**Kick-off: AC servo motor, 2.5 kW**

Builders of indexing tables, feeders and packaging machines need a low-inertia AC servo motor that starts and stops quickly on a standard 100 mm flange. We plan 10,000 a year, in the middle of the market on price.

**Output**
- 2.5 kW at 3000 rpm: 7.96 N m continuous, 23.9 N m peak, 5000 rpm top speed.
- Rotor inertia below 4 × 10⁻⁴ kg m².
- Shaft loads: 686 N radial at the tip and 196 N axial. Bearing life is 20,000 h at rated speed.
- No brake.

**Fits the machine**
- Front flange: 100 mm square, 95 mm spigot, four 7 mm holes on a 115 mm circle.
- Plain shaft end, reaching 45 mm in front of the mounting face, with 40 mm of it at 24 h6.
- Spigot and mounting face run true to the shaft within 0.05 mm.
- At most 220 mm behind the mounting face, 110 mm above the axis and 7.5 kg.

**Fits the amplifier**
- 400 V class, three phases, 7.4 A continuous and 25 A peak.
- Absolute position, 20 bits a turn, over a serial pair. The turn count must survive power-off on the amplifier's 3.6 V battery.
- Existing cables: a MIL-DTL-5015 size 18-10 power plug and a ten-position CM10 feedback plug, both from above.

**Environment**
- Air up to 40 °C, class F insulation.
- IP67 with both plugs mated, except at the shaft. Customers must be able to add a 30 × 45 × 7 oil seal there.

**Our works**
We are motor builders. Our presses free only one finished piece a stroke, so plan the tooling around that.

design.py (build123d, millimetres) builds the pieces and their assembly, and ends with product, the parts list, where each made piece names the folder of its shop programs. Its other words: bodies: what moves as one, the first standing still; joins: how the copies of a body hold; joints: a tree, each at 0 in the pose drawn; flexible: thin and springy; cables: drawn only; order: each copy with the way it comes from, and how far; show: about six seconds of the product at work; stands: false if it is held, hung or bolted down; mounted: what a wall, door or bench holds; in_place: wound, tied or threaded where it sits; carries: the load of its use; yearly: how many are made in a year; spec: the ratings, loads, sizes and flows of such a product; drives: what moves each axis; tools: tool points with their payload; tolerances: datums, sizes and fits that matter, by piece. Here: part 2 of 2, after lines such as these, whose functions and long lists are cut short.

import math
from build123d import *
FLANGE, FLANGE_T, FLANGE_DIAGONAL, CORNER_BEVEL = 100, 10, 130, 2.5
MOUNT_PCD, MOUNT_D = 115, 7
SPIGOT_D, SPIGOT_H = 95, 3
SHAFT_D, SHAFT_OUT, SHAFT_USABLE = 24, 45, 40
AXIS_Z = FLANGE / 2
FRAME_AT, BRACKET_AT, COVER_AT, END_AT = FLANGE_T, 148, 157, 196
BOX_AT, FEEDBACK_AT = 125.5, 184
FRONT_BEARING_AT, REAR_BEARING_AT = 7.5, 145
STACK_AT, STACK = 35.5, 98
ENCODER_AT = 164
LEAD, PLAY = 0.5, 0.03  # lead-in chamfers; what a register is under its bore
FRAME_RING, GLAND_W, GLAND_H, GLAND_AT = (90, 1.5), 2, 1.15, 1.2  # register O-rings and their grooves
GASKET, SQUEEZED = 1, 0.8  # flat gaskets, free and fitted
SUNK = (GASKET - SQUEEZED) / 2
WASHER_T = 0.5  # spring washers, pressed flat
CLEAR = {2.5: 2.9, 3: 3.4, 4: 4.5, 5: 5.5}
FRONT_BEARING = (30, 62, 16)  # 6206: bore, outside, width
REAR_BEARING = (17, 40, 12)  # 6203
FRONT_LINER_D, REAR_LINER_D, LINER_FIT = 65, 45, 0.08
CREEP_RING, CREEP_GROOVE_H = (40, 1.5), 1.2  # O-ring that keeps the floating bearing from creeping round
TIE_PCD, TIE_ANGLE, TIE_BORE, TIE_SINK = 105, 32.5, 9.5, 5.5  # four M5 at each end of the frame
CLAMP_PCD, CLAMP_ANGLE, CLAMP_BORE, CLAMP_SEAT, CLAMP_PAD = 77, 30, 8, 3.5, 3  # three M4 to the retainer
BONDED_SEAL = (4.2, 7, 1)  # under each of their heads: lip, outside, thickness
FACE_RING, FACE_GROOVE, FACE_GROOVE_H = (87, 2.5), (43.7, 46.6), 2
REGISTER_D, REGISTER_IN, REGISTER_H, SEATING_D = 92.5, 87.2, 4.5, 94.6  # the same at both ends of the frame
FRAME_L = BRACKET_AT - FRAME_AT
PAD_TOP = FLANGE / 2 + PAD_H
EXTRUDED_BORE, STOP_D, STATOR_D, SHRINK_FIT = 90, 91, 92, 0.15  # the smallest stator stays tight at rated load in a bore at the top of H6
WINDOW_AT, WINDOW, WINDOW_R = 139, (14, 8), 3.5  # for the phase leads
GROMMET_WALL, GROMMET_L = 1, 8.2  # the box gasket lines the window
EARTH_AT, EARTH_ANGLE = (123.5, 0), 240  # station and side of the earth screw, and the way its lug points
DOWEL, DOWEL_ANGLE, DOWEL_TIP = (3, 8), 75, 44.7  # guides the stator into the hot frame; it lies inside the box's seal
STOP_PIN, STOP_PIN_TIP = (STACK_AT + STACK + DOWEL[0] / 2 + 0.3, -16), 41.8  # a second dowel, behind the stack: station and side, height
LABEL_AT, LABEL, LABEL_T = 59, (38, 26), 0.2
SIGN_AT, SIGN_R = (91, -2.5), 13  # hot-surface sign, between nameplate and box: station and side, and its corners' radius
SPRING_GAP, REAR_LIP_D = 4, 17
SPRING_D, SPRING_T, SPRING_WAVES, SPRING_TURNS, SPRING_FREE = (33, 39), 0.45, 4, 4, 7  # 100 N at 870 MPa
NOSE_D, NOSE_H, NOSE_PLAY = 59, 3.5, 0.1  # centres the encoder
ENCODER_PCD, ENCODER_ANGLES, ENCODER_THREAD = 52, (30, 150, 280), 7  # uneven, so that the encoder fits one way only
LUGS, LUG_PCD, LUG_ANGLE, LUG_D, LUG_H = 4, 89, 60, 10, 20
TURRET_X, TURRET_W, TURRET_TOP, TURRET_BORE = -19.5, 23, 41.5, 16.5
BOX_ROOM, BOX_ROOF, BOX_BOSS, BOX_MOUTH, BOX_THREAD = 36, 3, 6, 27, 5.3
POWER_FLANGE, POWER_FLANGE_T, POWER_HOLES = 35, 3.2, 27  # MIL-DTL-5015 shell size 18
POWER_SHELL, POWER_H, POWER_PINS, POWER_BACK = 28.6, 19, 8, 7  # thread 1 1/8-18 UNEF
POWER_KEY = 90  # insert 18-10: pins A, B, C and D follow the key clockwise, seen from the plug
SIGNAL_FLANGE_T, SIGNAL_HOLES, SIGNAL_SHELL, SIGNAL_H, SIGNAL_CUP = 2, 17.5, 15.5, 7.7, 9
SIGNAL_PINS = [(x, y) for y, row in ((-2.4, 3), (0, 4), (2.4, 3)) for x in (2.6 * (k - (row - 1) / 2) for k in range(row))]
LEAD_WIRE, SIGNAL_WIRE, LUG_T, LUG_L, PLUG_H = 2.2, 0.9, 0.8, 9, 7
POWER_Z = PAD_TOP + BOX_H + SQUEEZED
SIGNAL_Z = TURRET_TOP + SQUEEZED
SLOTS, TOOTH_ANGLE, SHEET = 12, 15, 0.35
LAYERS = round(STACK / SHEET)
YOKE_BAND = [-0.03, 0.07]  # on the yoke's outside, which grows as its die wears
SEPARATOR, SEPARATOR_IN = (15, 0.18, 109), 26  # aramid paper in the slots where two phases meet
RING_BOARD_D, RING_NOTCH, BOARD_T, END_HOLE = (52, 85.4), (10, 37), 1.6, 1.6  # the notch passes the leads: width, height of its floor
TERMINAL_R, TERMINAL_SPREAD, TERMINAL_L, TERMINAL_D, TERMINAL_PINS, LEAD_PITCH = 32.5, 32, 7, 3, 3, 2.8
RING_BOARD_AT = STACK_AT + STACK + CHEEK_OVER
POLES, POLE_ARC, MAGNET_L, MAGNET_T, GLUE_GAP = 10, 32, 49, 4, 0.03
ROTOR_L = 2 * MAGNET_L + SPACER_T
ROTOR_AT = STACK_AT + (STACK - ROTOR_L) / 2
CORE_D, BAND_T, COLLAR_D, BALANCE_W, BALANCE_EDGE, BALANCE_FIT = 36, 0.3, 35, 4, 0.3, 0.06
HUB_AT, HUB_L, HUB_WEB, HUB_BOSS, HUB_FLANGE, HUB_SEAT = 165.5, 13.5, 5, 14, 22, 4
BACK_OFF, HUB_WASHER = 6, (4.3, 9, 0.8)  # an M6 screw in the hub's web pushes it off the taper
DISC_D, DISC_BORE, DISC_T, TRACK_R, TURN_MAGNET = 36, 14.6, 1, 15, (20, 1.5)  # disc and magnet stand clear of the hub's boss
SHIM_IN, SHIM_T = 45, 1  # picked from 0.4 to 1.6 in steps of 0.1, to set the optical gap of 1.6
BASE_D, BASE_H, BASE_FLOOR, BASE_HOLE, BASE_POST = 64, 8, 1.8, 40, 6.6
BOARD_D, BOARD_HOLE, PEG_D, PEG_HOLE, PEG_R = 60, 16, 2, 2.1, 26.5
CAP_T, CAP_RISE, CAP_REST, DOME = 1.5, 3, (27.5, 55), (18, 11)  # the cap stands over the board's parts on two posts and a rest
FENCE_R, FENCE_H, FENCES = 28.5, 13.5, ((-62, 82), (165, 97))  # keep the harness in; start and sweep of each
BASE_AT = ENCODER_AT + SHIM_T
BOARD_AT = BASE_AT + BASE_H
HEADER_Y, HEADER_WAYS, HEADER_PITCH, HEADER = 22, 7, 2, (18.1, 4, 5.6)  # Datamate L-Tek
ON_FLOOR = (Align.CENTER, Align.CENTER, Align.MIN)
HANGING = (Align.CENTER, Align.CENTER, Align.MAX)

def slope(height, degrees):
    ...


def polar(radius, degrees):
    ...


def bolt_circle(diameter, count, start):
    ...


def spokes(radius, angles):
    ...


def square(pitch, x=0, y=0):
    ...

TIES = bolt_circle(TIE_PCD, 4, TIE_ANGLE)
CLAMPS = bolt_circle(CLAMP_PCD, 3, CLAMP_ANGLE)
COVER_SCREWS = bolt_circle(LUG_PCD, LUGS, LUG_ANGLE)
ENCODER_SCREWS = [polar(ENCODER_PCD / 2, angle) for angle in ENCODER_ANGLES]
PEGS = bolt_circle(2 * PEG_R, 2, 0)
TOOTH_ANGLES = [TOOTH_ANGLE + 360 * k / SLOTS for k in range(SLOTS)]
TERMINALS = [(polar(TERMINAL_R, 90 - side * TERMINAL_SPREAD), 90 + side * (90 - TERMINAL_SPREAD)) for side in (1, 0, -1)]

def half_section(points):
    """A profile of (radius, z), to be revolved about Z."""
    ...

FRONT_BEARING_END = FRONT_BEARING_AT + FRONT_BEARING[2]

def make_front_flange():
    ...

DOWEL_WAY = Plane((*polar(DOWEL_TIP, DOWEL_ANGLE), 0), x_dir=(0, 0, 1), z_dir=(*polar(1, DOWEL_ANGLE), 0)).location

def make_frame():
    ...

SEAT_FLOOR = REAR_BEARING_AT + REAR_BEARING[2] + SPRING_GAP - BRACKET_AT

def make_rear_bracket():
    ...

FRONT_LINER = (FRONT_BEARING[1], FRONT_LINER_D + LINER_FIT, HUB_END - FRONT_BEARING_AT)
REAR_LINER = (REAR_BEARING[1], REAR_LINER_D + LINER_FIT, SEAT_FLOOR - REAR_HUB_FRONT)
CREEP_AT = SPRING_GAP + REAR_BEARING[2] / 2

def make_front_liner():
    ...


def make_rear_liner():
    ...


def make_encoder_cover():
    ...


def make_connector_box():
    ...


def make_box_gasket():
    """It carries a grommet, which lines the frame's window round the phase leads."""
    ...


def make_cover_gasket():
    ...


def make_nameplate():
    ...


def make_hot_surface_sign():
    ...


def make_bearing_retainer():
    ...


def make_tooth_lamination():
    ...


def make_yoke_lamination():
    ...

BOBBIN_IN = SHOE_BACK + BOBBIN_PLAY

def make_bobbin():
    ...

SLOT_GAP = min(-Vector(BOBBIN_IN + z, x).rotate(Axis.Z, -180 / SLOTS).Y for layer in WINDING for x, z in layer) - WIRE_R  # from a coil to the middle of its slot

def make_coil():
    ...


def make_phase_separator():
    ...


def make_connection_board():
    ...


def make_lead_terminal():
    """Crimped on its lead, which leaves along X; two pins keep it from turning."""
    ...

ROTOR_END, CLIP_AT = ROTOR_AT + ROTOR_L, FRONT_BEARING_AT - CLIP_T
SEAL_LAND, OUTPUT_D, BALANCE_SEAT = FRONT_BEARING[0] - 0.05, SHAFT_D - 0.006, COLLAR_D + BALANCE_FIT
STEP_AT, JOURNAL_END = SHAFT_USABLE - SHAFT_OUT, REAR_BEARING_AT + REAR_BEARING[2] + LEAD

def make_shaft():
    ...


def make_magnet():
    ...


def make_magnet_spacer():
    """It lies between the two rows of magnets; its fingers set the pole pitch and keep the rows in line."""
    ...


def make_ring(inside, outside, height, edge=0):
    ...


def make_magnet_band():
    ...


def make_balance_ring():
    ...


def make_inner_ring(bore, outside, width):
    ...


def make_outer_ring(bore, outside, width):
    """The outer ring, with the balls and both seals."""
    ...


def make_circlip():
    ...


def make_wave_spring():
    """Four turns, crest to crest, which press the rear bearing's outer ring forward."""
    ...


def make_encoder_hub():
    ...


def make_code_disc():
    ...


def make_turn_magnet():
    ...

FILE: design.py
def make_encoder_shim():
    with BuildPart() as shim:
        add(make_ring(SHIM_IN, NOSE_D - 0.2, SHIM_T))
        with Locations(*ENCODER_SCREWS):
            Hole(CLEAR[3] / 2)
    return shim.part


RIM_R, CAP_TOP = BOARD_D / 2 + 0.2, CAP_RISE + CAP_T


def make_encoder_base():
    """A skirt centres it on the rear bracket; three posts carry the board, two pegs locate it, and the rim takes the cap."""
    r, skirt, top = BASE_D / 2, NOSE_D / 2, BASE_H + BOARD_T + CAP_TOP
    with BuildPart() as base:
        revolve(half_section([(BASE_HOLE / 2, 0), (skirt, 0), (skirt + slope(NOSE_H - LEAD, 0.5), LEAD - NOSE_H), (skirt + 0.3, -NOSE_H), (r - 0.3, -NOSE_H), (r - 0.2, 0), (r, 0), (r - slope(top, 1), top),
                              (RIM_R + slope(top, 1), top), (RIM_R, BASE_FLOOR, 0.6), (BASE_HOLE / 2 + 0.1, BASE_FLOOR)]), Axis.Z)
        with BuildSketch(Plane.XY.offset(BASE_FLOOR)):
            with Locations(*ENCODER_SCREWS):
                Circle(BASE_POST / 2)
            with Locations(*spokes(RIM_R - 0.7, ENCODER_ANGLES)):
                Rectangle(3, 1.5)
            with Locations(*PEGS):
                Circle(PEG_D / 2 + 0.6)
        extrude(amount=BASE_H - BASE_FLOOR, taper=1)
        with Locations((0, 0, BASE_H)), Locations(*PEGS):
            Cylinder(PEG_D / 2, BOARD_T + 1, align=ON_FLOOR)
        chamfer(base.edges().filter_by(lambda e: abs(e.center().Z - BASE_H - BOARD_T - 1) < 1e-4), LEAD)
        with Locations(*ENCODER_SCREWS):
            Cone(CLEAR[3] / 2 - 0.1, CLEAR[3] / 2, BASE_H, align=ON_FLOOR, mode=Mode.SUBTRACT)
    return base.part


def make_encoder_cap():
    """It shuts in disc, hub and screw; the harness lies on it inside two fences. z = 0 is the board's back."""
    dome, height = DOME[0] / 2, DOME[1]
    lean = slope(height - CAP_RISE, 2)
    with BuildPart() as cap:
        revolve(half_section([(0, height), (dome - lean, height, 1), (dome, CAP_RISE), (RIM_R + 0.1, CAP_RISE), (RIM_R + 0.05, CAP_TOP),
                              (dome + CAP_T, CAP_TOP, 0.8), (dome + CAP_T - lean, height + CAP_T, 1 + CAP_T), (0, height + CAP_T)]), Axis.Z)
        with BuildSketch(Plane.XY.offset(CAP_RISE)):
            with Locations(*ENCODER_SCREWS[1:]):
                Circle(BASE_POST / 2)
            with Locations(polar(*CAP_REST)):
                Circle(CAP_T * 2 / 3)
        extrude(amount=-CAP_RISE, taper=1)
        for start, sweep in FENCES:
            with BuildSketch(Plane.XY.offset(CAP_TOP)):
                SlotArc(Edge.make_circle(FENCE_R, start_angle=start, end_angle=start + sweep), CAP_T)
            extrude(amount=FENCE_H, taper=1)
        with Locations(*ENCODER_SCREWS[1:]):
            Cone(CLEAR[3] / 2 - 0.1, CLEAR[3] / 2, CAP_TOP, align=ON_FLOOR, mode=Mode.SUBTRACT)
        with BuildSketch(Plane.XY.offset(CAP_RISE)), Locations((0, HEADER_Y)):
            RectangleRounded(HEADER[0] + 0.8, HEADER[1] + 0.8, 0.5)
        extrude(amount=CAP_T, taper=-2, mode=Mode.SUBTRACT)
    return cap.part


HEADER_PINS = [(HEADER_PITCH * (k - (HEADER_WAYS - 1) / 2), HEADER_Y) for k in range(HEADER_WAYS)]
READ_HEADS = bolt_circle(2 * TRACK_R, 2, 270)  # opposite each other: the mean of their angles is free of run-out and bearing play


def make_encoder_board():
    with BuildPart() as board:
        with BuildSketch():
            Circle(BOARD_D / 2)
            Circle(BOARD_HOLE / 2, mode=Mode.SUBTRACT)
            with Locations(*ENCODER_SCREWS):
                Circle(1.6, mode=Mode.SUBTRACT)
            with Locations(*PEGS):
                Circle(PEG_HOLE / 2, mode=Mode.SUBTRACT)
            with Locations(*HEADER_PINS):
                Circle(0.4, mode=Mode.SUBTRACT)
        extrude(amount=BOARD_T)
    return board.part


def make_optical_sensor():
    with BuildPart() as sensor:
        Box(5, 5, 0.9, align=HANGING)
    return sensor.part


def make_header():
    with BuildPart() as header:
        Box(*HEADER, align=ON_FLOOR)
        with Locations(*[(x, 0) for x, y in HEADER_PINS]):
            Cylinder(0.33, BOARD_T + 1.2, align=HANGING)
        with Locations((0, 0, 1.5)):
            Box(HEADER[0] - 1, HEADER[1] - 1, HEADER[2], align=ON_FLOOR, mode=Mode.SUBTRACT)
            with Locations((0, HEADER[1] / 2, 1)):
                Box(8, 2, HEADER[2], align=ON_FLOOR, mode=Mode.SUBTRACT)
    return header.part


def make_plug():
    with BuildPart() as plug:
        Box(HEADER[0] - 1.1, HEADER[1] - 1.1, PLUG_H, align=ON_FLOOR)
        with Locations((0, HEADER[1] / 2 - 0.5, 1.5)):
            Box(7.8, 1, PLUG_H - 1.5, align=ON_FLOOR)  # the key
        with Locations(*[(x, 0, PLUG_H) for x, y in HEADER_PINS]):
            Hole(SIGNAL_WIRE / 2 + 0.1, depth=1.5)
    return plug.part


# ---------------------------------------------------------------- connectors, seals and screws

def make_receptacle(flange, thick, holes, hole, shell, height, back, pins, pin, barrel=None):
    """A square-flange receptacle with its keyed shell and its insert; z = 0 is the flange's underside."""
    r, top, wall = shell / 2, thick + height, shell / 12
    with BuildPart() as receptacle:
        with BuildSketch():
            RectangleRounded(flange, flange, (flange - holes) / 2)
            with Locations(*square(holes)):
                Circle(hole / 2, mode=Mode.SUBTRACT)
        extrude(amount=thick)
        revolve(half_section([(0, -back), (r - wall - 0.3, -back), (r - wall - 0.3, 0), (r - wall / 3, 0), (r - wall / 3, thick + height / 8), (r, thick + height / 6), (r, top - height / 6), (r - wall / 3, top - height / 8),
                              (r - wall / 3, top - 0.3), (r - wall / 3 - 0.3, top), (r - wall, top), (r - wall, thick + height / 5), (0, thick + height / 5)]), Axis.Z)
        with Locations((r - wall, 0, thick)):
            Box(wall, wall, height - 1, align=ON_FLOOR)
        with Locations(*pins):
            Hole(pin / 2)
        if barrel:
            with Locations((0, 0, -back)), Locations(*pins):
                Cylinder(barrel / 2, 3, align=ON_FLOOR, mode=Mode.SUBTRACT)
    return receptacle.part


def make_contact(pin, thick, height, cup, wire):
    """A pin with a solder cup or crimp barrel, and a collar that holds it in the insert."""
    seat, top = thick + height / 5, thick + 0.85 * height
    with BuildPart() as contact:
        revolve(half_section([(0, 2 - cup), (wire / 2, 2 - cup), (wire / 2, -cup), (wire / 2 + 0.4, -cup), (wire / 2 + 0.4, 3 - cup), (pin / 2, 3 - cup),
                              (pin / 2, seat), (pin / 2 + 0.4, seat), (pin / 2, seat + 0.8), (pin / 2, top - pin / 2), (pin / 5, top), (0, top)]), Axis.Z)
    return contact.part


def make_flange_gasket(flange, holes, hole, bore):
    with BuildPart() as gasket:
        with BuildSketch():
            RectangleRounded(flange, flange, (flange - holes) / 2)
            Circle(bore / 2, mode=Mode.SUBTRACT)
            with Locations(*square(holes)):
                Circle(hole / 2, mode=Mode.SUBTRACT)
        extrude(amount=GASKET)
    return gasket.part


def make_earth_lug():
    with BuildPart() as lug:
        with BuildSketch():
            Circle(4)
            Rectangle(6, 3, align=(Align.MIN, Align.CENTER))
            Circle(2.15, mode=Mode.SUBTRACT)
        extrude(amount=LUG_T)
        with BuildSketch(Plane.YZ.offset(5)), Locations((0, TERMINAL_D / 2 + 0.1)):
            Circle(TERMINAL_D / 2)
        extrude(amount=LUG_L - 5)
        with Locations(Plane((LUG_L, 0, TERMINAL_D / 2 + 0.1), z_dir=(1, 0, 0))):
            Hole(LEAD_WIRE / 2 + 0.05, depth=2.5)
    return lug.part


def make_o_ring(bore, cord):
    with BuildPart() as ring:
        Torus((bore + cord) / 2, cord / 2)
    return ring.part


def make_spring_washer(size):
    return make_ring(*{3: (3.2, 7), 4: (4.3, 9)}[size], WASHER_T)


def make_dowel():
    """A slotted spring pin, as fitted; it stays tight in the hot frame."""
    with BuildPart() as dowel:
        Cylinder(DOWEL[0] / 2, DOWEL[1], align=ON_FLOOR)
        chamfer(dowel.edges().filter_by(GeomType.CIRCLE), 0.3)
        Hole(DOWEL[0] / 2 - 0.6)
        Box(DOWEL[0], 0.3, DOWEL[1], align=(Align.MIN, Align.CENTER, Align.MIN), mode=Mode.SUBTRACT)
    return dowel.part


def shank(size, length):
    return [(0, -length), (0.38 * size, -length), (size / 2, 0.12 * size - length), (size / 2, 0)]


def make_cap_screw(size, length):
    head, key = {3: (5.5, 2.5), 4: (7, 3), 5: (8.5, 4)}[size]
    with BuildPart() as screw:
        revolve(half_section([*shank(size, length), (head / 2, 0), (head / 2, 0.9 * size), (0.45 * head, size), (0, size)]), Axis.Z)
        with BuildSketch(Plane.XY.offset(size)):
            RegularPolygon(key / 2, 6, major_radius=False)
        extrude(amount=-0.55 * size, mode=Mode.SUBTRACT)
    return screw.part


def make_pan_screw(size, length):
    head, high = {2.5: (5, 2.1), 3: (5.6, 2.4), 4: (8, 3.1)}[size]
    with BuildPart() as screw:
        revolve(half_section([*shank(size, length), (head / 2, 0), (head / 2, high), (0, high)]), Axis.Z)
        fillet(screw.edges().group_by(Axis.Z)[-1], 0.55 * high)
        with BuildSketch(Plane.XY.offset(high)):
            Rectangle(0.5 * head, 0.12 * head)
            Rectangle(0.12 * head, 0.5 * head)
        extrude(amount=-0.6 * high, mode=Mode.SUBTRACT)
    return screw.part


# ---------------------------------------------------------------- assembly

def at(station, x=0, y=0):
    """On the shaft's axis, or x and y beside it."""
    return Location(Plane((station, x, AXIS_Z + y), x_dir=(0, 1, 0), z_dir=(1, 0, 0)))


def on_top(station, side, height):
    return Pos(station, side, AXIS_Z + height)


FORWARD = Rot(180, 0, 0)  # a screw whose head faces the load
ON_TOOTH = [at(STACK_AT + STACK / 2) * Rot(0, 0, angle) * Location(Plane((BOBBIN_IN, 0, 0), x_dir=(0, 1, 0), z_dir=(1, 0, 0))) for angle in TOOTH_ANGLES]
POWER_SCREWS, POWER_CONTACTS = square(POWER_HOLES, BOX_AT), square(POWER_PINS, BOX_AT)
SIGNAL_SCREWS, SIGNAL_CONTACTS = square(SIGNAL_HOLES, FEEDBACK_AT, TURRET_X), [(FEEDBACK_AT + y, TURRET_X + x) for x, y in SIGNAL_PINS]
DISC_AT, BOARD_BACK = HUB_AT + HUB_SEAT, BOARD_AT + BOARD_T

if __name__ == "__main__":
    tooth, yoke, bobbin, coil, magnet = make_tooth_lamination(), make_yoke_lamination(), make_bobbin(), make_coil(), make_magnet()
    balance_ring, terminal, frame_ring = make_balance_ring(), make_lead_terminal(), make_o_ring(*FRAME_RING)
    power_contact = make_contact(2.4, POWER_FLANGE_T, POWER_H, POWER_BACK, LEAD_WIRE + 0.1)
    signal_contact = make_contact(1, SIGNAL_FLANGE_T, SIGNAL_H, SIGNAL_CUP, SIGNAL_WIRE + 0.1)
    flange_screw, bracket_screw, retainer_screw, cover_screw = make_cap_screw(5, 16), make_cap_screw(5, 20), make_cap_screw(4, 25), make_cap_screw(4, 25)
    power_screw, signal_screw, cap_screw = make_pan_screw(3, 30), make_pan_screw(2.5, 8), make_pan_screw(3, 20)
    power_washer, separator, dowel, sensor, bonded_seal = make_spring_washer(3), make_phase_separator(), make_dowel(), make_optical_sensor(), make_ring(*BONDED_SEAL)
    assembly = Compound(children=[
        at(FRAME_AT) * make_frame(),  # Frame-1
        at(0) * make_front_flange(),  # Front flange-1
        at(BRACKET_AT) * make_rear_bracket(),  # Rear bracket-1
        at(COVER_AT) * make_encoder_cover(),  # Encoder cover-1
        on_top(BOX_AT, 0, PAD_TOP) * make_connector_box(),  # Connector box-1
        on_top(LABEL_AT, 0, PAD_TOP) * make_nameplate(),  # Nameplate-1
        on_top(*SIGN_AT, PAD_TOP) * make_hot_surface_sign(),  # Hot-surface sign-1
        *[at(STACK_AT + k * SHEET) * yoke for k in range(LAYERS)],  # Yoke lamination
        *[at(STACK_AT + k * SHEET) * tooth for k in range(LAYERS)],  # Tooth lamination
        *[place * bobbin for place in ON_TOOTH],  # Bobbin
        *[place * coil for place in ON_TOOTH],  # Coil
        *[at(STACK_AT + STACK / 2) * Rot(0, 0, angle + 180 / SLOTS) * Pos(SEPARATOR_IN, SEPARATOR[1] / 2 - SLOT_GAP) * separator for angle in TOOTH_ANGLES[::2]],  # Phase separator
        at(RING_BOARD_AT) * make_connection_board(),  # Connection board-1
        *[at(RING_BOARD_AT + BOARD_T, *place) * Rot(0, 0, heading) * terminal for place, heading in TERMINALS],  # Lead terminal
        at(0) * make_shaft(),  # Shaft-1
        *[at(station) * Rot(0, 0, 360 * pole / POLES - POLE_ARC / 2) * magnet for station in (ROTOR_AT, ROTOR_END - MAGNET_L) for pole in range(POLES)],  # Magnet
        at(ROTOR_AT + ROTOR_L / 2) * make_magnet_spacer(),  # Magnet spacer-1
        at(ROTOR_AT) * make_magnet_band(),  # Magnet band-1
        *[at(station) * balance_ring for station in (ROTOR_AT - BALANCE_W, ROTOR_END)],  # Balance ring
        at(FRONT_BEARING_AT) * make_inner_ring(*FRONT_BEARING),  # Front bearing inner ring-1
        at(FRONT_BEARING_AT) * make_outer_ring(*FRONT_BEARING),  # Front bearing outer ring-1
        at(REAR_BEARING_AT) * make_inner_ring(*REAR_BEARING),  # Rear bearing inner ring-1
        at(REAR_BEARING_AT) * make_outer_ring(*REAR_BEARING),  # Rear bearing outer ring-1
        at(FRONT_BEARING_AT) * make_front_liner(),  # Front liner-1
        at(BRACKET_AT + SEAT_FLOOR) * FORWARD * make_rear_liner(),  # Rear liner-1
        at(BRACKET_AT + SEAT_FLOOR - CREEP_AT) * make_o_ring(*CREEP_RING),  # Creep O-ring-1
        at(CLIP_AT) * make_circlip(),  # Circlip-1
        at(FRONT_BEARING_END) * make_bearing_retainer(),  # Bearing retainer-1
        at(REAR_BEARING_AT + REAR_BEARING[2]) * make_wave_spring(),  # Wave spring-1
        at(FACE_GROOVE_H - SPIGOT_H - FACE_RING[1] / 2) * make_o_ring(*FACE_RING),  # Spigot O-ring-1
        at(FRAME_AT + GLAND_AT + GLAND_W / 2) * frame_ring,  # Frame O-ring-1
        at(BRACKET_AT - GLAND_AT - GLAND_W / 2) * frame_ring,  # Frame O-ring-2
        at(HUB_AT) * make_encoder_hub(),  # Encoder hub-1
        at(DISC_AT) * make_code_disc(),  # Code disc-1
        at(DISC_AT + DISC_T) * make_turn_magnet(),  # Turn magnet-1
        at(ENCODER_AT) * make_encoder_shim(),  # Encoder shim-1
        at(BASE_AT) * make_encoder_base(),  # Encoder base-1
        at(BOARD_AT) * make_encoder_board(),  # Encoder board-1
        *[at(BOARD_AT, x, y) * sensor for x, y in READ_HEADS],  # Optical sensor
        at(BOARD_BACK) * make_encoder_cap(),  # Encoder cap-1
        at(BOARD_BACK, 0, HEADER_Y) * make_header(),  # Header-1
        at(BOARD_BACK + 1.5, 0, HEADER_Y) * make_plug(),  # Harness plug-1
        at(COVER_AT - SUNK) * make_cover_gasket(),  # Cover gasket-1
        on_top(BOX_AT, 0, PAD_TOP - SUNK) * make_box_gasket(),  # Box gasket-1
        on_top(BOX_AT, 0, POWER_Z - GASKET + SUNK) * make_flange_gasket(POWER_FLANGE, POWER_HOLES, CLEAR[3], BOX_MOUTH),  # Power gasket-1
        on_top(BOX_AT, 0, POWER_Z) * Rot(0, 0, POWER_KEY) * make_receptacle(POWER_FLANGE, POWER_FLANGE_T, POWER_HOLES, 3.2, POWER_SHELL, POWER_H, POWER_BACK, square(POWER_PINS), 2.4, LEAD_WIRE + 0.9),  # Power receptacle-1
        *[on_top(x, y, POWER_Z) * power_contact for x, y in POWER_CONTACTS],  # Power contact
        on_top(FEEDBACK_AT, TURRET_X, TURRET_TOP - SUNK) * make_flange_gasket(TURRET_W, SIGNAL_HOLES, CLEAR[2.5], TURRET_BORE),  # Feedback gasket-1
        on_top(FEEDBACK_AT, TURRET_X, SIGNAL_Z) * make_receptacle(TURRET_W, SIGNAL_FLANGE_T, SIGNAL_HOLES, 2.7, SIGNAL_SHELL, SIGNAL_H, SIGNAL_CUP - 3, [(y, x) for x, y in SIGNAL_PINS], 1),  # Feedback receptacle-1
        *[on_top(x, y, SIGNAL_Z) * signal_contact for x, y in SIGNAL_CONTACTS],  # Feedback contact
        on_top(*EARTH_AT, PAD_TOP) * Rot(0, 0, EARTH_ANGLE) * make_earth_lug(),  # Earth lug-1
        on_top(*EARTH_AT, PAD_TOP + LUG_T) * make_spring_washer(4),  # Earth washer-1
        on_top(*EARTH_AT, PAD_TOP + LUG_T + WASHER_T) * make_pan_screw(4, 6),  # Earth screw-1
        at(BOX_AT) * DOWEL_WAY * dowel,  # Stator dowel-1
        on_top(*STOP_PIN, STOP_PIN_TIP) * dowel,  # Stator dowel-2
        *[at(TIE_SINK, x, y) * FORWARD * flange_screw for x, y in TIES],  # Flange screw
        *[at(CLAMP_SEAT, x, y) * FORWARD * bonded_seal for x, y in CLAMPS],  # Bonded seal
        *[at(CLAMP_SEAT - BONDED_SEAL[2], x, y) * FORWARD * retainer_screw for x, y in CLAMPS],  # Retainer screw
        *[at(COVER_AT, x, y) * bracket_screw for x, y in TIES],  # Bracket screw
        *[at(COVER_AT + LUG_H, x, y) * cover_screw for x, y in COVER_SCREWS],  # Cover screw
        at(BOARD_BACK, *ENCODER_SCREWS[0]) * make_pan_screw(3, 16),  # Encoder screw-1
        *[at(BOARD_BACK + CAP_TOP, x, y) * cap_screw for x, y in ENCODER_SCREWS[1:]],  # Encoder cap screw
        at(HUB_AT + HUB_L) * make_ring(*HUB_WASHER),  # Hub washer-1
        at(HUB_AT + HUB_L + HUB_WASHER[2]) * make_cap_screw(4, 12),  # Hub screw-1
        *[on_top(x, y, POWER_Z + POWER_FLANGE_T) * power_washer for x, y in POWER_SCREWS],  # Power washer
        *[on_top(x, y, POWER_Z + POWER_FLANGE_T + WASHER_T) * power_screw for x, y in POWER_SCREWS],  # Power screw
        *[on_top(x, y, SIGNAL_Z + SIGNAL_FLANGE_T) * signal_screw for x, y in SIGNAL_SCREWS],  # Feedback screw
    ])


# ---------------------------------------------------------------- product

REAR, FRONT, UP = [1, 0, 0], [-1, 0, 0], [0, 0, 1]


def copies(name, count):
    return [f"{name}-{k + 1}" for k in range(count)]


def put(names, way=None, travel=None):
    step = {"put": [names] if isinstance(names, str) else names}
    return {**step, "from": way, "travel": travel} if way else step


def outward(degrees):
    return [0, *polar(1, degrees)]


def stacked(names):
    return [put(names[0]), *[put(name, REAR, 5) for name in names[1:]]]


def cable(diameter, colour, *points):
    """Through (station, side, height above the axis, direction)."""
    return {"d": diameter, "finish": f"{colour} plastic", "through": [["housing", [x, y, AXIS_Z + z], way] for x, y, z, way in points]}


def heading(a, b):
    return [round(v, 3) for v in (Vector(b) - Vector(a)).normalized()]


def power_lead(colour, start, loop, contact):
    """From its start, round the box through (radius, angle, height over the pad), and up into its contact."""
    round_box = [(BOX_AT + polar(r, angle)[0], polar(r, angle)[1], PAD_TOP + height) for r, angle, height in loop]
    mouth = (*POWER_CONTACTS[contact], POWER_Z - POWER_BACK)
    line = [start[-1][:3], *round_box, mouth]
    return cable(LEAD_WIRE, colour, *start, *[(*b, heading(a, c)) for a, b, c in zip(line, line[1:], line[2:])], (*mouth[:2], mouth[2] + 1, UP))


def from_terminal(terminal):
    """Along the connection board, through its notch and up the grommet."""
    (place, angle), side = TERMINALS[terminal], (1 - terminal) * LEAD_PITCH
    station, way = RING_BOARD_AT + BOARD_T + TERMINAL_D / 2, [0, *polar(1, angle)]
    along = lambda run: (station, *tuple(Vector(place) + Vector(polar(run, angle)))[:2], way)
    return [along(TERMINAL_L / 2 - 1.5), along(TERMINAL_L / 2 + 3 * abs(side) + 0.5), (WINDOW_AT + 1.2, side, PAD_TOP - SUNK - GROMMET_L, [-0.4, 0, 1]), (WINDOW_AT - 0.5, side, PAD_TOP - 2.5, UP)]


FROM_LUG = [(*tuple(Vector(EARTH_AT) + Vector(polar(LUG_L - 1.5, EARTH_ANGLE)))[:2], PAD_TOP + TERMINAL_D / 2 + 0.1, [*polar(1, EARTH_ANGLE), 0])]


def signal_wire(colour, way, contact, loop=23):
    """It goes once round the cap, inside its fences, so that the cover can stand off while the plug is worked."""
    (side, height), (x, y) = HEADER_PINS[way], SIGNAL_CONTACTS[contact]
    mouth, run = BOARD_BACK + 1.5 + PLUG_H, 3 + (HEADER_WAYS - 1 - way)
    turn = [(mouth + run, *polar(loop, a), [0, *polar(1, a - 90)]) for a in (0, -90, -180)]
    return cable(SIGNAL_WIRE, colour, (mouth - 1, side, height, REAR), (mouth + run, side + run + 1, height - 1, [0, 1, -0.3]), *turn, (x, y, SIGNAL_Z - SIGNAL_CUP - 3, UP), (x, y, SIGNAL_Z - SIGNAL_CUP + 1, UP))


def fits(*faces):
    """Round faces on a piece's axis: (diameter, z, band) each."""
    return {"features": [{"at": [0, 0, z], "d": diameter, "size": band} for diameter, z, band in faces]}


def register_lands(face, way):
    return [(REGISTER_D - PLAY, face + way * z, "js6") for z in (GLAND_AT / 2, (GLAND_AT + GLAND_W + REGISTER_H - LEAD) / 2)]


YOKES, TEETH = copies("Yoke lamination", LAYERS), copies("Tooth lamination", LAYERS)
BOBBINS, COILS, MAGNETS = copies("Bobbin", SLOTS), copies("Coil", SLOTS), copies("Magnet", 2 * POLES)
SEPARATORS = copies("Phase separator", SLOTS // 2)
FRONT_BEARING_NAME = "deep-groove ball bearing 6206-2RS, 30 x 62 x 16"
POWER_NAME = "receptacle CA3102E18-10P-F80 (MIL-DTL-5015), 4 removable crimp pins, 23 A 500 V"
SIGNAL_NAME = "receptacle CM10-R10P, 10 pins, 3 A"
HEADER_NAME = "keyed connector Datamate L-Tek, 7 ways, 3 A, to 125 C: header and plug"
BLACK = "#1d1b1d paint"

product = {
    "name": "AC servo motor, 100 mm flange, 2.5 kW",
    "yearly": 10000,
    "pieces": {
        "Frame": {"folder": "frame", "material": "aluminium 6063-T6", "finish": BLACK},
        "Front flange": {"folder": "front_flange", "material": "aluminium A380", "finish": "aluminium"},
        "Rear bracket": {"folder": "rear_bracket", "material": "aluminium A380", "finish": BLACK},
        "Encoder cover": {"folder": "encoder_cover", "material": "aluminium A380", "finish": BLACK},
        "Connector box": {"folder": "connector_box", "material": "aluminium A380", "finish": BLACK},
        "Nameplate": {"folder": "nameplate", "material": "PET", "finish": "#d9d9dc plastic"},
        "Hot-surface sign": {"bought": "self-adhesive hot-surface warning sign ISO 7010 W017, polyester, to 150 C", "material": "PET", "finish": "#f2c500 plastic"},
        # The laminations carry bonding varnish; the core loses about 50 W at 3000 rpm, the winding 125 W at 7.4 A
        "Yoke lamination": {"folder": "yoke_lamination", "material": "electrical steel M270-35A", "finish": "steel"},
        "Tooth lamination": {"folder": "tooth_lamination", "material": "electrical steel M270-35A", "finish": "steel"},
        "Bobbin": {"folder": "bobbin", "material": "PPS-GF40", "finish": "#d8c9a0 plastic"},
        "Coil": {"bought": "enamelled copper winding wire 1.12 mm, grade 2, class 200, 7.5 m (33 turns)", "material": "copper", "finish": "copper", "grams": 66},
        "Phase separator": {"bought": "aramid insulating paper, self-adhesive slit tape {} x {}, {} long".format(*SEPARATOR), "material": "paper", "finish": "#efe6cf plastic", "grams": 0.3},
        "Connection board": {"folder": "connection_board", "material": "FR4"},
        "Lead terminal": {"bought": "board-in crimp terminal with two solder pins, for 1.5 mm2, 25 A", "material": "brass", "finish": "tin"},
        "Shaft": {"folder": "shaft", "material": "steel C45", "finish": "steel"},
        "Magnet": {"bought": "arc magnet NdFeB N48SH, R22 x R18 x 32 deg x 49", "material": "NdFeB", "finish": "nickel", "grams": 16.3},
        "Magnet spacer": {"folder": "magnet_spacer", "material": "PPS-GF40", "finish": "#d8c9a0 plastic"},
        "Magnet band": {"bought": "glass-fibre epoxy banding tape, 0.3 mm", "material": "glass fibre", "finish": "#c9b777 plastic", "grams": 8},
        "Balance ring": {"folder": "balance_ring", "material": "brass C360", "finish": "brass"},
        "Front bearing inner ring": {"bought": FRONT_BEARING_NAME, "material": "steel", "finish": "steel", "grams": 60},
        "Front bearing outer ring": {"bought": FRONT_BEARING_NAME, "material": "steel", "finish": "steel", "grams": 140},
        # Sealed and greased for life, like the front one
        "Rear bearing inner ring": {"bought": "BEARING 6203"},
        "Rear bearing outer ring": {"bought": "BEARING 6203"},
        "Front liner": {"folder": "front_liner", "material": "structural steel S355", "finish": "steel"},
        "Rear liner": {"folder": "rear_liner", "material": "structural steel S355", "finish": "steel"},
        "Creep O-ring": {"bought": "ORING {}x{}".format(*CREEP_RING), "material": "rubber FKM", "finish": "black rubber"},
        "Circlip": {"bought": "circlip DIN 471 30 x 1.5", "material": "spring steel", "finish": "blackened steel", "flexible": True},
        "Bearing retainer": {"folder": "bearing_retainer", "material": "structural steel S355", "finish": "zinc steel"},
        "Wave spring": {"bought": f"crest-to-crest wave spring {SPRING_D[1]} x {SPRING_D[0]} x {SPRING_T}, {SPRING_TURNS} turns of {SPRING_WAVES} waves, free height {SPRING_FREE}, 100 N at {SPRING_GAP}", "material": "spring steel", "finish": "blackened steel", "flexible": True},
        "Spigot O-ring": {"bought": "ORING {}x{}".format(*FACE_RING), "material": "rubber NBR", "finish": "black rubber"},
        "Frame O-ring": {"bought": "ORING {}x{}".format(*FRAME_RING), "material": "rubber NBR", "finish": "black rubber"},
        "Encoder hub": {"folder": "encoder_hub", "material": "stainless steel 303", "finish": "stainless steel"},
        "Code disc": {"bought": "glass code disc 36 x 14.6 x 1, absolute and incremental chrome tracks", "material": "glass", "finish": "chrome"},
        "Turn magnet": {"bought": "two-pole ring magnet 20 x 14.6 x 1.5", "material": "ferrite", "finish": "dark grey plastic", "grams": 1.1},
        "Encoder shim": {"folder": "encoder_shim", "material": "aluminium 5052-H32", "finish": "aluminium"},
        "Encoder base": {"folder": "encoder_base", "material": "PPS-GF40", "finish": "black plastic"},
        "Encoder cap": {"folder": "encoder_cap", "material": "PPS-GF40", "finish": "black plastic"},
        # At rated load in 40 C air the housing reaches about 105 C; every part of the encoder is rated for 125 C
        "Encoder board": {"folder": "encoder_board", "material": "FR4"},
        "Optical sensor": {"bought": "reflective absolute encoder chip with LED, 20 bit, QFN-32, 5 V 0.15 W, to 125 C", "material": "plastic", "finish": "black plastic", "grams": 0.1},
        "Header": {"bought": HEADER_NAME, "material": "PPS-GF40", "finish": "black plastic"},
        "Harness plug": {"bought": HEADER_NAME, "material": "PPS-GF40", "finish": "black plastic"},
        "Cover gasket": {"folder": "cover_gasket", "material": "rubber NBR", "finish": "black rubber"},
        "Box gasket": {"folder": "box_gasket", "material": "rubber NBR", "finish": "black rubber"},
        "Power gasket": {"bought": "flange gasket for shell size 18", "material": "rubber NBR", "finish": "black rubber"},
        "Power receptacle": {"bought": POWER_NAME, "material": "aluminium", "finish": BLACK, "grams": 28},
        "Power contact": {"bought": POWER_NAME, "material": "brass", "finish": "silver"},
        "Feedback gasket": {"bought": "flange gasket for CM10", "material": "rubber NBR", "finish": "black rubber"},
        "Feedback receptacle": {"bought": SIGNAL_NAME, "material": "zinc", "finish": BLACK, "grams": 11},
        "Feedback contact": {"bought": SIGNAL_NAME, "material": "brass", "finish": "gold"},
        "Earth lug": {"bought": "crimp ring terminal M4, 1.5 mm2", "material": "copper", "finish": "tin"},
        "Earth washer": {"bought": "DIN137 M4", "finish": "zinc steel"},
        "Earth screw": {"bought": "ISO7045 M4x6", "finish": "zinc steel"},
        "Stator dowel": {"bought": "slotted spring pin ISO 8752 {} x {}".format(*DOWEL), "material": "spring steel", "finish": "blackened steel"},
        "Bonded seal": {"bought": "self-centring bonded sealing washer M4, 7 x 1, steel ring with NBR lip", "material": "steel", "finish": "blackened steel"},
        "Hub washer": {"bought": "ISO7089 M4", "finish": "zinc steel"},
        # All screws without a spring washer go in with thread-locking adhesive; the retainer screws take 1 N m
        "Flange screw": {"bought": "ISO4762 M5x16", "finish": "blackened steel"},
        "Retainer screw": {"bought": "ISO4762 M4x25", "finish": "blackened steel"},
        "Bracket screw": {"bought": "ISO4762 M5x20", "finish": "blackened steel"},

        "Cover screw": {"bought": "ISO4762 M4x25", "finish": "blackened steel"},
        "Encoder screw": {"bought": "ISO7045 M3x16", "finish": "zinc steel"},
        "Encoder cap screw": {"bought": "ISO7045 M3x20", "finish": "zinc steel"},
        "Hub screw": {"bought": "ISO4762 M4x12", "finish": "blackened steel"},
        "Power washer": {"bought": "DIN137 M3", "finish": "stainless steel"},
        "Power screw": {"bought": "ISO7045 M3x30", "finish": "stainless steel"},
        "Feedback screw": {"bought": "ISO7045 M2.5x8", "finish": "stainless steel"},
    },
    "bodies": {
        "housing": ["Frame-1"],
        "rotor": ["Shaft-1", *MAGNETS, "Magnet spacer-1", "Magnet band-1", *copies("Balance ring", 2), "Front bearing inner ring-1", "Rear bearing inner ring-1", "Circlip-1",
                  "Encoder hub-1", "Code disc-1", "Turn magnet-1", "Hub washer-1", "Hub screw-1"],
    },
    "joins": [
        # Both stacks are bonded by their varnish
        *[[a, b, "glue"] for stack in (YOKES, TEETH) for a, b in zip(stack, stack[1:])],
        *[[TEETH[k], YOKES[k], "glue"] for k in (0, LAYERS // 2, LAYERS - 1)],
        *[[bobbin, TEETH[0], "glue"] for bobbin in BOBBINS],
        *[[separator, coil, "glue"] for separator, coil in zip(SEPARATORS, COILS[::2])],
        *[[yoke, "Frame-1", "press"] for yoke in YOKES],
        *[[coil, bobbin, "linked"] for coil, bobbin in zip(COILS, BOBBINS)],
        *[[end, "Connection board-1", "solder"] for end in COILS + copies("Lead terminal", 3)],
        *[[part, "Shaft-1", "glue"] for part in (*MAGNETS, "Magnet spacer-1")],
        *[["Magnet band-1", magnet, "glue"] for magnet in MAGNETS],
        *[[ring, "Shaft-1", "press"] for ring in (*copies("Balance ring", 2), "Front bearing inner ring-1", "Rear bearing inner ring-1")],
        ["Spigot O-ring-1", "Front flange-1", "press"],
        *[[dowel, "Frame-1", "press"] for dowel in copies("Stator dowel", 2)],
        ["Front liner-1", "Front flange-1", "press"],
        ["Rear liner-1", "Rear bracket-1", "press"],
        # Disc and magnet are bonded by their faces only, with flexible epoxy, so that the hub swells freely inside them
        ["Code disc-1", "Encoder hub-1", "glue"],
        ["Turn magnet-1", "Code disc-1", "glue"],
        *[[part, "Encoder board-1", "solder"] for part in (*copies("Optical sensor", 2), "Header-1")],
        ["Nameplate-1", "Frame-1", "glue"],
        ["Hot-surface sign-1", "Frame-1", "glue"],
    ],
    "tolerances": {
        "Frame": fits((STATOR_D, FRAME_L / 2, "H6"), *[(REGISTER_D, z, "H6") for z in (REGISTER_H / 2, FRAME_L - REGISTER_H / 2)]),
        "Yoke lamination": fits((STATOR_D + SHRINK_FIT, SHEET / 2, YOKE_BAND)),
        "Front flange": fits((FRONT_LINER_D, FRONT_BEARING_AT + FRONT_LINER[2] / 2, "H6"), *register_lands(FLANGE_T, 1)),
        "Rear bracket": fits((REAR_LINER_D, SEAT_FLOOR / 2, "H6"), *register_lands(0, -1)),
        "Front liner": fits((FRONT_LINER[1], FRONT_LINER[2] / 2, "js6"), (FRONT_LINER[0], FRONT_LINER[2] / 2, "H6")),
        "Rear liner": fits((REAR_LINER[1], REAR_LINER[2] / 2, "js6"), *[(REAR_LINER[0], CREEP_AT + way * GLAND_W, "H6") for way in (-1, 1)]),
        "Shaft": fits(*[(BALANCE_SEAT, z, "js6") for z in (ROTOR_AT - BALANCE_W / 2, ROTOR_END + BALANCE_W / 2)]),
        "Balance ring": fits((COLLAR_D, BALANCE_W / 2, "H6")),
    },
    "joints": [{"name": "shaft", "type": "hinge", "on": "housing", "moves": "rotor", "at": [0, 0, AXIS_Z], "axis": FRONT}],
    # Hot, the air gap gives 8.4 N m at the rated 7.4 A and 24.6 N m at the peak 25 A; cold, at 5000 rpm, the leads see 377 V.
    "drives": [{"joint": "shaft", "by": [TEETH[LAYERS // 2], "Magnet band-1"], "rated": 7.96, "peak": 23.9, "speed": 30000, "brake": False}],
    "tools": [{"on": "Shaft-1", "at": [STEP_AT - SHAFT_USABLE / 2, 0, AXIS_Z], "payload_kg": 70}],
    # Rails, all from the separate amplifier, which has the fuses, the current limit and the safe torque off input:
    #   three phases, 400 V class, 7.4 A rated, 25 A peak: power pins A, B, C - leads U, V, W of 1.5 mm2 with FEP insulation, 600 V - connection board - four coils in series a phase, in star
    #     the sequence U, V, W turns the shaft forward: anticlockwise, seen from the load
    #   earth: power pin D - green and yellow lead - its own screw in the frame; brackets, box and cover stand on bare metal
    #   encoder 5 V, 0.13 A: feedback receptacle - harness - header - encoder board, which answers on the RS-485 pair
    #   battery 3.6 V, 30 uA at rest, switched off while the 5 V is on: the same way - controller and the two latches that count turns
    "cables": [
        # Each lead lies in a loop in the box, so that the receptacle lifts 30 mm and its contacts can be released
        power_lead("red", from_terminal(0), [(12.7, 25, 3.5), (12.7, 56, 5.2), (13.3, 93, 2.2), (13.2, 139, 1.7), (13.6, 185, 2.7), (14.3, 234, 4.3), (13.6, 279, 4), (11.6, 316, 4.1), (8.8, 355, 6), (7.3, 26, 9.3)], 0),
        power_lead("white", from_terminal(2), [(13.6, 3, 5.9), (14.1, 48, 10.2), (13.8, 99, 9.2), (13.9, 140, 8), (13.5, 185, 6.8), (11.5, 223, 5.8), (9, 259, 6.3), (7.2, 294, 9.4)], 3),
        power_lead("blue", from_terminal(1), [(13.4, 14, 4.5), (13.2, 51, 7.7), (13.1, 97, 5.3), (11.8, 133, 4.8), (9.4, 169, 5.7), (7.5, 203, 9)], 2),
        power_lead("#7fb52a", FROM_LUG, [(15.2, 253, 1.8), (16.6, 284, 2.1), (13, 318, 2.3), (8.6, 355, 2.2), (6.9, 43, 2.3), (6.8, 89, 4.9), (6.6, 122, 10.3)], 1),
        # 5 V, 0 V, data +, data -, battery +, battery -, frame ground
        *[signal_wire(colour, way, contact) for way, (colour, contact) in enumerate((("red", 9), ("black", 8), ("blue", 6), ("white", 5), ("orange", 4), ("grey", 2), ("green", 1)))],
    ],
    "order": [
        {"group": "yoke", "steps": stacked(YOKES)},
        # The winder lays both ends in the cheek's slots and cuts them to length; every second coil then gets its paper
        *[{"group": f"spool {k + 1}", "steps": [put(BOBBINS[k]), {"put": [COILS[k]], "in_place": "wound"}, *([] if k % 2 else [put(SEPARATORS[k // 2], outward(angle + 180 / SLOTS + 90), 10)])]}
          for k, angle in enumerate(TOOTH_ANGLES)],
        # The terminals come crimped on their leads, and are soldered from the side that will face the coils
        {"group": "ring board", "steps": [put("Connection board-1"), put(copies("Lead terminal", 3), REAR, 10)]},
        {"group": "stator", "steps": [
            *stacked(TEETH),
            *[put(f"@spool {k + 1}", outward(angle), 25) for k, angle in enumerate(TOOTH_ANGLES)],
            # The yoke is warmed to 170 C, which opens it 0.15, and is guided by its keyways down to the fixture on which the teeth stand
            put("@yoke", FRONT, 115),
            # The coil ends are soldered from the rear; the whole is then impregnated, which covers every joint
            put("@ring board", REAR, 10)]},
        # Flange and bracket go back to the lathe with their liners, and are washed before seals and spring go in
        {"group": "flange", "steps": [put("Front flange-1"), put("Front liner-1", REAR, 20), put("Frame O-ring-1", REAR, 20), put("Spigot O-ring-1", FRONT, 10)]},
        {"group": "rotor", "steps": [
            put("Shaft-1"),
            put("Balance ring-1", FRONT, 85),
            put("Magnet spacer-1", REAR, 105),
            # The magnets are bonded and banded unmagnetised
            *[put(magnet, outward(360 * k / POLES), 15) for k, magnet in enumerate(MAGNETS)],
            put("Balance ring-2", REAR, 45),
            {"put": ["Magnet band-1"], "in_place": "wound"},
            put(["Front bearing inner ring-1", "Front bearing outer ring-1"], FRONT, 70),
            put("Circlip-1", FRONT, 55),
            put(["Rear bearing inner ring-1", "Rear bearing outer ring-1"], REAR, 30),
            put("@flange", FRONT, 70),
            put("Bearing retainer-1", REAR, 155),
            put(copies("Bonded seal", 3), FRONT, 10),
            put(copies("Retainer screw", 3), FRONT, 30)]},
        {"group": "bracket", "steps": [put("Rear bracket-1"), put("Rear liner-1", FRONT, 20), put("Frame O-ring-2", FRONT, 10), put("Wave spring-1", FRONT, 20), put("Creep O-ring-1", FRONT, 10)]},
        # The hub turns on a taper mandrel while the disc's track is centred under a microscope, to 0.005, before the epoxy sets
        {"group": "disc", "steps": [put("Encoder hub-1"), put("Code disc-1", REAR, 12), put("Turn magnet-1", REAR, 12)]},
        {"group": "board", "steps": [put("Encoder board-1"), put(copies("Optical sensor", 2), FRONT, 5), put(["Header-1", "Harness plug-1"], REAR, 10)]},
        {"group": "cover", "steps": [
            put("Encoder cover-1"),
            put("Feedback gasket-1", UP, 10),
            put(["Feedback receptacle-1", *copies("Feedback contact", len(SIGNAL_PINS))], UP, 20),
            put(copies("Feedback screw", 4), UP, 20)]},
        put("Frame-1"),
        put("Stator dowel-1", outward(DOWEL_ANGLE), 15),
        # The frame is at 200 C; the stator slides along the first dowel down to the ridge, with its leads trailing
        put("@stator", REAR, 130),
        put("Stator dowel-2", UP, 15),
        # The three leads are drawn up through the window, and the gasket's grommet goes down over them
        put("Box gasket-1", UP, 15),
        put("@rotor", FRONT, 170),
        put(copies("Flange screw", 4), FRONT, 25),
        put("Earth lug-1", UP, 10),
        put("Earth washer-1", UP, 10),
        put("Earth screw-1", UP, 10),
        put("Connector box-1", UP, 25),
        put("Power gasket-1", UP, 10),
        put(["Power receptacle-1", *copies("Power contact", 4)], UP, 20),
        put(copies("Power washer", 4), UP, 25),
        put(copies("Power screw", 4), UP, 55),
        put("@bracket", REAR, 35),
        put(copies("Bracket screw", 4), REAR, 25),
        put("@disc", REAR, 15),
        put("Hub washer-1", REAR, 10),
        put("Hub screw-1", REAR, 15),
        # The disc's height over the bracket is gauged, and the shim picked to suit; shim and base pass over the disc
        put("Encoder shim-1", REAR, 25),
        put("Encoder base-1", REAR, 30),
        put("@board", REAR, 15),
        put("Encoder screw-1", REAR, 25),
        put("Encoder cap-1", REAR, 15),
        put(copies("Encoder cap screw", 2), REAR, 35),
        put("Cover gasket-1", REAR, 40),
        put("@cover", REAR, 40),
        put(copies("Cover screw", LUGS), REAR, 45),
        put("Nameplate-1", UP, 10),
        put("Hot-surface sign-1", UP, 10),
    ],
    "show": [{"move": {"shaft": 90}, "seconds": 0.7}, {"move": {"shaft": 180}, "seconds": 0.7}, {"move": {"shaft": 1260}, "seconds": 2.6, "steady": True}, {"move": {"shaft": 0}, "seconds": 2}],
    "carries": [{"on": ["Shaft-1"], "newtons": 686}],
    "stands": False,
    "mounted": ["Front flange-1"],
    # IP67 holds with both plugs mated, and not for the shaft's passage, whose oil seal is an option
    "spec": {
        "size": [SHAFT_OUT + END_AT, FLANGE, 146], "grams": 6800, "volts": 400, "watts": 2500, "ip": 67,
        "mates": [["Front flange-1", f"PCD {MOUNT_PCD}"]],
        "loads": [{"on": "Shaft-1", "newtons": 686, "way": [0, 0, -1], "at": [-SHAFT_OUT, 0, AXIS_Z]}, {"on": "Shaft-1", "newtons": 196, "way": REAR, "at": [-SHAFT_OUT, 0, AXIS_Z]}, {"joint": "shaft", "newton_metres": 23.9}],
    },
}
